**Kick-off: ETD39 core half for storage chokes**

Our coil-winding customers build storage chokes, resonant chokes and flyback transformers for switched-mode supplies. They want an ETD39 magnetic core half that stores energy at a fixed, low inductance factor. They push two halves into a wound bobbin and clip them together. We sell halves singly, so any two must pair.

**Fit, from the ETD39 standard**
- Outline: 38.2 to 40.0 mm wide, 12.2 to 12.8 mm deep, 19.6 to 20.0 mm from back to leg ends.
- Round centre post: 12.2 to 12.8 mm across, entering a 13.0 mm bobbin bore.
- Winding window: 29.3 to 30.9 mm across the legs, at least 14.2 mm high in each half.
- Two spring clips bear on the backs and outer leg faces. The leg ends of the two halves touch.

**Performance**
- Inductance factor of a pair: 90 to 110 nH.
- A 40-turn winding at 8 A peak must not saturate the core, hot or cold.
- Loss: at most 3 W in one half at 100 kHz, 0.2 T and 80 °C.
- Customers wind right up to the bobbin wall and complain of hot copper near the post. Keep stray field in the winding low.
- Finished chokes are varnished and baked at up to 150 °C. They then run in still air inside closed supplies.

**Volume and cost**
200,000 halves a year. This is a mid-priced catalogue part: customers will pay a little over a plain core for cooler copper, but not for a special.

**Shop**
We have what a magnetics firm usually has: coil winding, potting, powder pressing, kilns, surface grinding, bonding ovens, a toolroom and electrical test. Outside suppliers cover moulding, stamping, machining, wire, tapes, films, adhesives and coatings.

# The design

**What 100 nH and 8 A ask of the magnetic path**

The standard fixes the outline, so the freedom lies in the material and in how the path is interrupted. At the upper limit of 110 nH, 40 turns at 8 A drive 40 × 110 nH × 8 A = 35 µWb through the post. Each leg and each side of the yoke carries half of that.

A path of pressed metal powder with a permeability near 60 would give 100 nH with no gap at all, and so no local stray field. At 100 kHz it loses several times as much as a manganese-zinc power ferrite, which rules it out against the 3 W limit. I choose ferrite with a permeability of about 2200 and a loss of about 400 kW/m³ at the stated test point. It saturates near 0.4 T at 100 °C.

Ferrite needs air in the path. A 12.5 mm post has 123 mm², so the total effective gap is µ0 × 123 mm² / 100 nH = 1.54 mm. The 92 mm ferrite path supplies only 92 / 2200 = 0.04 mm of it.

**Where to put the air**

The simplest choice is one gap, made by grinding the post short. It would be at least 1.5 mm long, and longer in practice because the field bulges and widens its own path. All the stray field would then enter the copper at one place. Shims under the leg ends would split the gap, but they would put stray field outside the choke and hold the two halves apart, where the customer expects them to touch.

I divide the post instead. Each half has a stub on the yoke and two ferrite discs, with a 0.2 mm seam below each disc. The post's end lies 0.55 mm below the leg ends. A pair therefore has four gaps of 0.2 mm and a central one of 1.1 mm. The seams are centred 4.7 and 9.9 mm from the plane where the halves meet, so the five gaps are spread almost evenly along the winding.

Five equal gaps would spread the field better still. Each would be about 0.35 mm, which leaves a recess of only 0.17 mm in each half. If every seam came out 0.06 mm too thick, the recess would have to give up about 0.12 mm to hold the inductance, and the posts would almost touch. The longer central gap leaves room for that correction. It also keeps the clips' force in the legs and off the glued discs.

With the bulging field estimated to widen the small gaps by 10% and the central one by 44%, the effective gap is 0.8 / 1.10 + 1.1 / 1.44 + 0.04 = 1.53 mm, or 101 nH. The widening is an estimate, so the recess is nominal and the measured inductance governs the last grind.

**Sections that share the flux**

The body is 39.1 mm wide, 12.6 mm deep and 19.8 mm high. Its legs are concave on a 30.0 mm circle, which follows the round winding and leaves 63 mm² in each leg, just over half the post. The yoke is 5.4 mm thick and has about 67 mm² on each side of the post.

The tightest places are the ground ends, inside their bevels: about 57 mm² on each leg and 115 mm² on the post. At 35 µWb both reach about 0.31 T.

**Room for a fired part in a standard bobbin**

Ferrite shrinks 10 to 20% in the kiln and scatters by about 1% afterwards. A 12.5 mm post then stays between 12.37 and 12.63 mm, inside the standard's band. The 30.0 mm window fired 1% small is 29.7 mm, which leaves 0.2 mm a side for legs that toe in.

The roots of the stub and legs have 0.5 mm blends against cracking. At the yoke the stub's blend is 13.5 mm across, wider than the bobbin's bore, so a bobbin that fills 14.2 mm would foul it in a window of just that height. I make the window 14.4 mm high. At the bobbin's end, 0.2 mm above the yoke, the blend has narrowed to 12.7 mm and clears the bore by 0.15 mm a side.

**Pressing, firing and grinding the ferrite**

At 200,000 a year, a hard die for pressing dry powder pays for itself. Cutting the shape from fired blocks would waste the whole window and wear diamond wheels. The body is pressed along the post, so nothing undercuts that direction. Between the legs, the yoke's faces lean in by 3° above a crease 2 mm from the back, so that the die's step releases them.

The kiln cannot hold a 0.2 mm gap, so every face that sets one is ground afterwards. The window is open front and back, and a wheel can pass between the legs to reach the stub. Pressed bevels are made deeper than the 0.25 mm of stock, so that a small one remains: 0.15 mm on the back and leg ends, 0.1 mm at the seams and 0.2 mm on the post's end, where it also leads the bobbin on.

The discs are pressed as plain tablets. The middle one is 5.0 mm high with both faces ground parallel. The top one finishes at 4.05 mm, but is glued on with stock still on its upper face.

**Holding a seam at 0.2 mm**

Beads in the epoxy could set the seam and save two pieces. I prefer a film spacer because its thickness can be gauged before anything is glued. It must be an insulator, since a metal disc would carry eddy currents. Polyester film shrinks in a 150 °C bake, so I use polyimide.

The spacer is 0.18 mm thick, with 0.01 mm of epoxy on each face. At 12.2 mm across it backs the 12.3 mm ground faces almost to their rims and leaves a shallow groove for spare glue. It is blanked from strip on a steel-rule die.

At 35 µWb the pull across the central gap is B²A / 2µ0 = 4 N. Over a spacer's 117 mm² that is 0.03 MPa, which is little for epoxy. The pull across each seam acts the other way and offsets most of it.

**Bought in**

Ferrite powder, polyimide film and heat-curing epoxy. The bobbin, winding and clips are the customer's.

**Building the post, then trimming it**

1. Wash the ground pieces and stand the body legs up.
2. Add glue, spacer, glue and the middle disc, then glue, spacer, glue and the top disc with its ground face down.
3. Close a split sleeve of 12.7 mm bore round the stack. It accepts pieces fired 1% large and lines them up with the stub.
4. Clamp with 50 N and cure at 160 °C.
5. Grind the post's end, measured from the leg ends, until the inductance is right. This one cut takes up the scatter of the whole stack.
6. Pass a 12.8 mm ring over the post, measure against a mating half and pack.

**Check against the brief**

- **Outline:** met, at 39.1 × 12.6 × 19.8 mm. Width and depth stay in band with 1% firing scatter; height is ground.
- **Post:** met, at 12.5 mm. The sleeve keeps the glued stack within 12.7 mm.
- **Window:** met, at 30.0 mm across and 14.4 mm high. Fired 1% small, it still has 29.7 and 14.26 mm.
- **Leg ends touch:** met. The post stops 0.55 mm short of them.
- **Clips:** met. The backs and outer leg faces are flat and lie within the standard's outline.
- **90 to 110 nH, any two halves:** to be tested. The estimate is 101 nH, and each half is trimmed.
- **No saturation at 40 turns and 8 A:** met, at about 0.31 T in the tightest sections against 0.4 T at 100 °C. A hotter core has less in hand.
- **3 W in one half:** met on the grade's loss figure. 6.1 cm³ × 400 kW/m³ = 2.4 W.
- **Low stray field in the winding:** to be tested. The longest gap falls from over 1.5 mm to 1.1 mm.
- **150 °C bake:** to be tested on the glued joints. The film bears it.
- **Mid-range cost:** not costed. The spacers, gluing and trimming must be priced against a plain core before release.

Three points remain open. The central gap still holds more than half of the air, so the copper at mid-height stays the warmest. If the winding test finds it too hot, further seams must take air from that gap. The spacers add cost that beads might save. And 0.2 T is a test point, not a continuous rating in still air: at an estimated 16 K/W, a pair losing 5 W would warm by 80 K, so such chokes should run nearer 0.1 T. That leaves out the copper's heat, so running in a closed supply is not yet shown. We must ask customers for their ripple, copper loss and air temperature, and work out the core's temperature from them.

design.py (build123d, millimetres) builds the pieces and their assembly, and ends with product, the parts list, where each made piece names the folder of its shop programs. Its other words: bodies: what moves as one, the first standing still; joins: how the copies of a body hold; order: each copy with the way it comes from, and how far; part_of: the larger machine; yearly: how many are made in a year; spec: the ratings, loads, sizes and flows of such a product; tools: tool points with their payload.

FILE: design.py
from math import radians, tan

from build123d import *


# Faces that meet the ETD39 bobbin, the clips and the other half
WIDTH = 39.1  # ETD39: 38.2 to 40.0
HEIGHT = 19.8  # ETD39: 19.6 to 20.0
DEPTH = 12.6  # ETD39: 12.2 to 12.8
POST_D = 12.5  # ETD39: 12.2 to 12.8, in a bobbin bore of 13.0; mid-range for the 1% firing scatter
WINDOW_D = 30  # ETD39: 29.3 to 30.9; room for the firing scatter and for legs that toe in
WINDOW_H = 14.4  # ETD39: 14.2 at least; higher so that the blends clear the bobbin as fired

# Body
CORNER_R = 0.5
CREASE_Z = 2  # between the legs, the yoke's faces lean in above this height
YOKE_DRAFT = 3
YOKE_EDGE_R = 0.5
ROOT_R = 0.5
STUB_H = 4.4

# What grinding leaves of the pressed bevels
END_CHAMFER = 0.15  # leg ends and back
SEAM_CHAMFER = 0.1  # the rims on both sides of a spacer
TIP_CHAMFER = 0.2  # the post's end: leads the bobbin on and outlasts the grinding to AL

# Post: two like halves have four gaps of 0.2 and one of 1.1, for an AL of 100 nH +-10%
MIDDLE_DISC_H = 5
POST_RECESS = 0.55  # half of the central gap: ground last, on the glued post, from the leg ends; AL governs
SPACER_D = 12.2  # backs the ground faces to their rims and leaves a groove for spare glue
SPACER_T = 0.18
GLUE_T = 0.01  # heat-cured epoxy on each face of a spacer, squeezed by a 50 N clamp

GAP = SPACER_T + 2 * GLUE_T
YOKE_H = HEIGHT - WINDOW_H
STUB_TOP = YOKE_H + STUB_H
MIDDLE_DISC_Z = STUB_TOP + GAP
MIDDLE_DISC_TOP = MIDDLE_DISC_Z + MIDDLE_DISC_H
TOP_DISC_Z = MIDDLE_DISC_TOP + GAP
TOP_DISC_H = HEIGHT - POST_RECESS - TOP_DISC_Z


def make_body():
    with BuildPart() as body:
        # Yoke, drafted to the full depth at the crease; its rear mirrors its front
        foot = DEPTH + 2 * CREASE_Z * tan(radians(YOKE_DRAFT))
        with BuildSketch(Plane.YZ) as yoke:
            Trapezoid(foot, YOKE_H, 90 - YOKE_DRAFT, align=(Align.CENTER, Align.MIN))
            fillet(yoke.vertices().group_by(Axis.Y)[-1], YOKE_EDGE_R)
        extrude(amount=WIDTH / 2, both=True)

        # Legs, concave toward the winding
        with BuildSketch() as legs:
            Rectangle(WIDTH, DEPTH)
            with Locations(Rot(Z=90)):
                Circle(WINDOW_D / 2, mode=Mode.SUBTRACT)
            fillet(legs.vertices().filter_by_position(Axis.X, -WINDOW_D / 2, WINDOW_D / 2), CORNER_R)
        extrude(amount=HEIGHT)

        # Stub of the post
        with BuildSketch():
            Circle(POST_D / 2)
        extrude(amount=STUB_TOP)

        # Blends round the roots of legs and stub, running out down the yoke's faces
        curves = body.edges().filter_by(GeomType.LINE, reverse=True)
        fillet(curves.filter_by_position(Axis.Z, CREASE_Z, YOKE_H + ROOT_R), ROOT_R)

        # Trim to the outline of the pressing die
        with BuildSketch():
            RectangleRounded(WIDTH, DEPTH, CORNER_R)
        extrude(amount=HEIGHT, mode=Mode.INTERSECT)

        # Bevels round the ground faces
        back, *_, stub_end, leg_ends = body.faces().filter_by(Plane.XY).group_by(Axis.Z)
        chamfer(back.edges() + leg_ends.edges(), END_CHAMFER)
        chamfer(stub_end.edges(), SEAM_CHAMFER)
    return body.part


def make_middle_disc():
    with BuildPart() as disc:
        with BuildSketch():
            Circle(POST_D / 2)
        extrude(amount=MIDDLE_DISC_H)
        chamfer(disc.edges().filter_by(GeomType.CIRCLE), SEAM_CHAMFER)
    return disc.part


def make_top_disc():
    with BuildPart() as disc:
        with BuildSketch():
            Circle(POST_D / 2)
        extrude(amount=TOP_DISC_H)
        chamfer(disc.edges().sort_by(Axis.Z)[0], SEAM_CHAMFER)
        chamfer(disc.edges().sort_by(Axis.Z)[-1], TIP_CHAMFER)
    return disc.part


def make_spacer():
    with BuildPart() as spacer:
        with BuildSketch():
            Circle(SPACER_D / 2)
        extrude(amount=SPACER_T)
    return spacer.part


if __name__ == "__main__":
    assembly = Compound(children=[
        Location((0, 0, 0)) * make_body(),  # Body-1
        Location((0, 0, STUB_TOP + GLUE_T)) * make_spacer(),  # Spacer-1
        Location((0, 0, MIDDLE_DISC_Z)) * make_middle_disc(),  # Middle disc-1
        Location((0, 0, MIDDLE_DISC_TOP + GLUE_T)) * make_spacer(),  # Spacer-2
        Location((0, 0, TOP_DISC_Z)) * make_top_disc(),  # Top disc-1
    ])

# Power grade of the N87 class: permeability 2200, about 400 kW/m3 at 100 kHz, 0.2 T and 80 C; listed by its family
FERRITE = {"material": "ceramic ferrite MnZn", "finish": "#2e2e2e ferrite"}
FILM = {"material": "polyimide film", "finish": "black plastic"}
STACK = ["Body-1", "Spacer-1", "Middle disc-1", "Spacer-2", "Top disc-1"]

product = {
    "name": "ETD39 ferrite core half with distributed air gaps",
    "yearly": 200000,
    "part_of": "ETD39 choke or transformer",
    "pieces": {
        "Body": {"folder": "body", **FERRITE},
        "Middle disc": {"folder": "middle_disc", **FERRITE},
        "Top disc": {"folder": "top_disc", **FERRITE},
        "Spacer": {"folder": "spacer", **FILM},
    },
    "bodies": {"core": STACK},
    "joins": [[upper, lower, "glue"] for lower, upper in zip(STACK, STACK[1:])],
    # The stack cures in a split sleeve that lines it up with the stub; then the post is ground to AL and passes a 12.8 ring
    "order": [{"put": STACK[:1]}, *[{"put": [copy], "from": [0, 0, 1], "travel": WINDOW_H} for copy in STACK[1:]]],
    "spec": {
        "size": [WIDTH, DEPTH, HEIGHT],
        "grams": 30,
        "mates": [["Body-1", "ETD core 39"]],
        "swap": {"pull": [0, 0, -1], "grip": "Body-1", "live": False, "tools": True},  # freed by the choke's clips, which are not part of the half
        "hz": 100000,  # the frequency at which the loss is stated
        "watts_lost": 2.5,  # one half, 6.1 cm3, at 0.2 T and 80 C; volts and amps are those of the user's winding
        "cooling": "AN",
    },
}
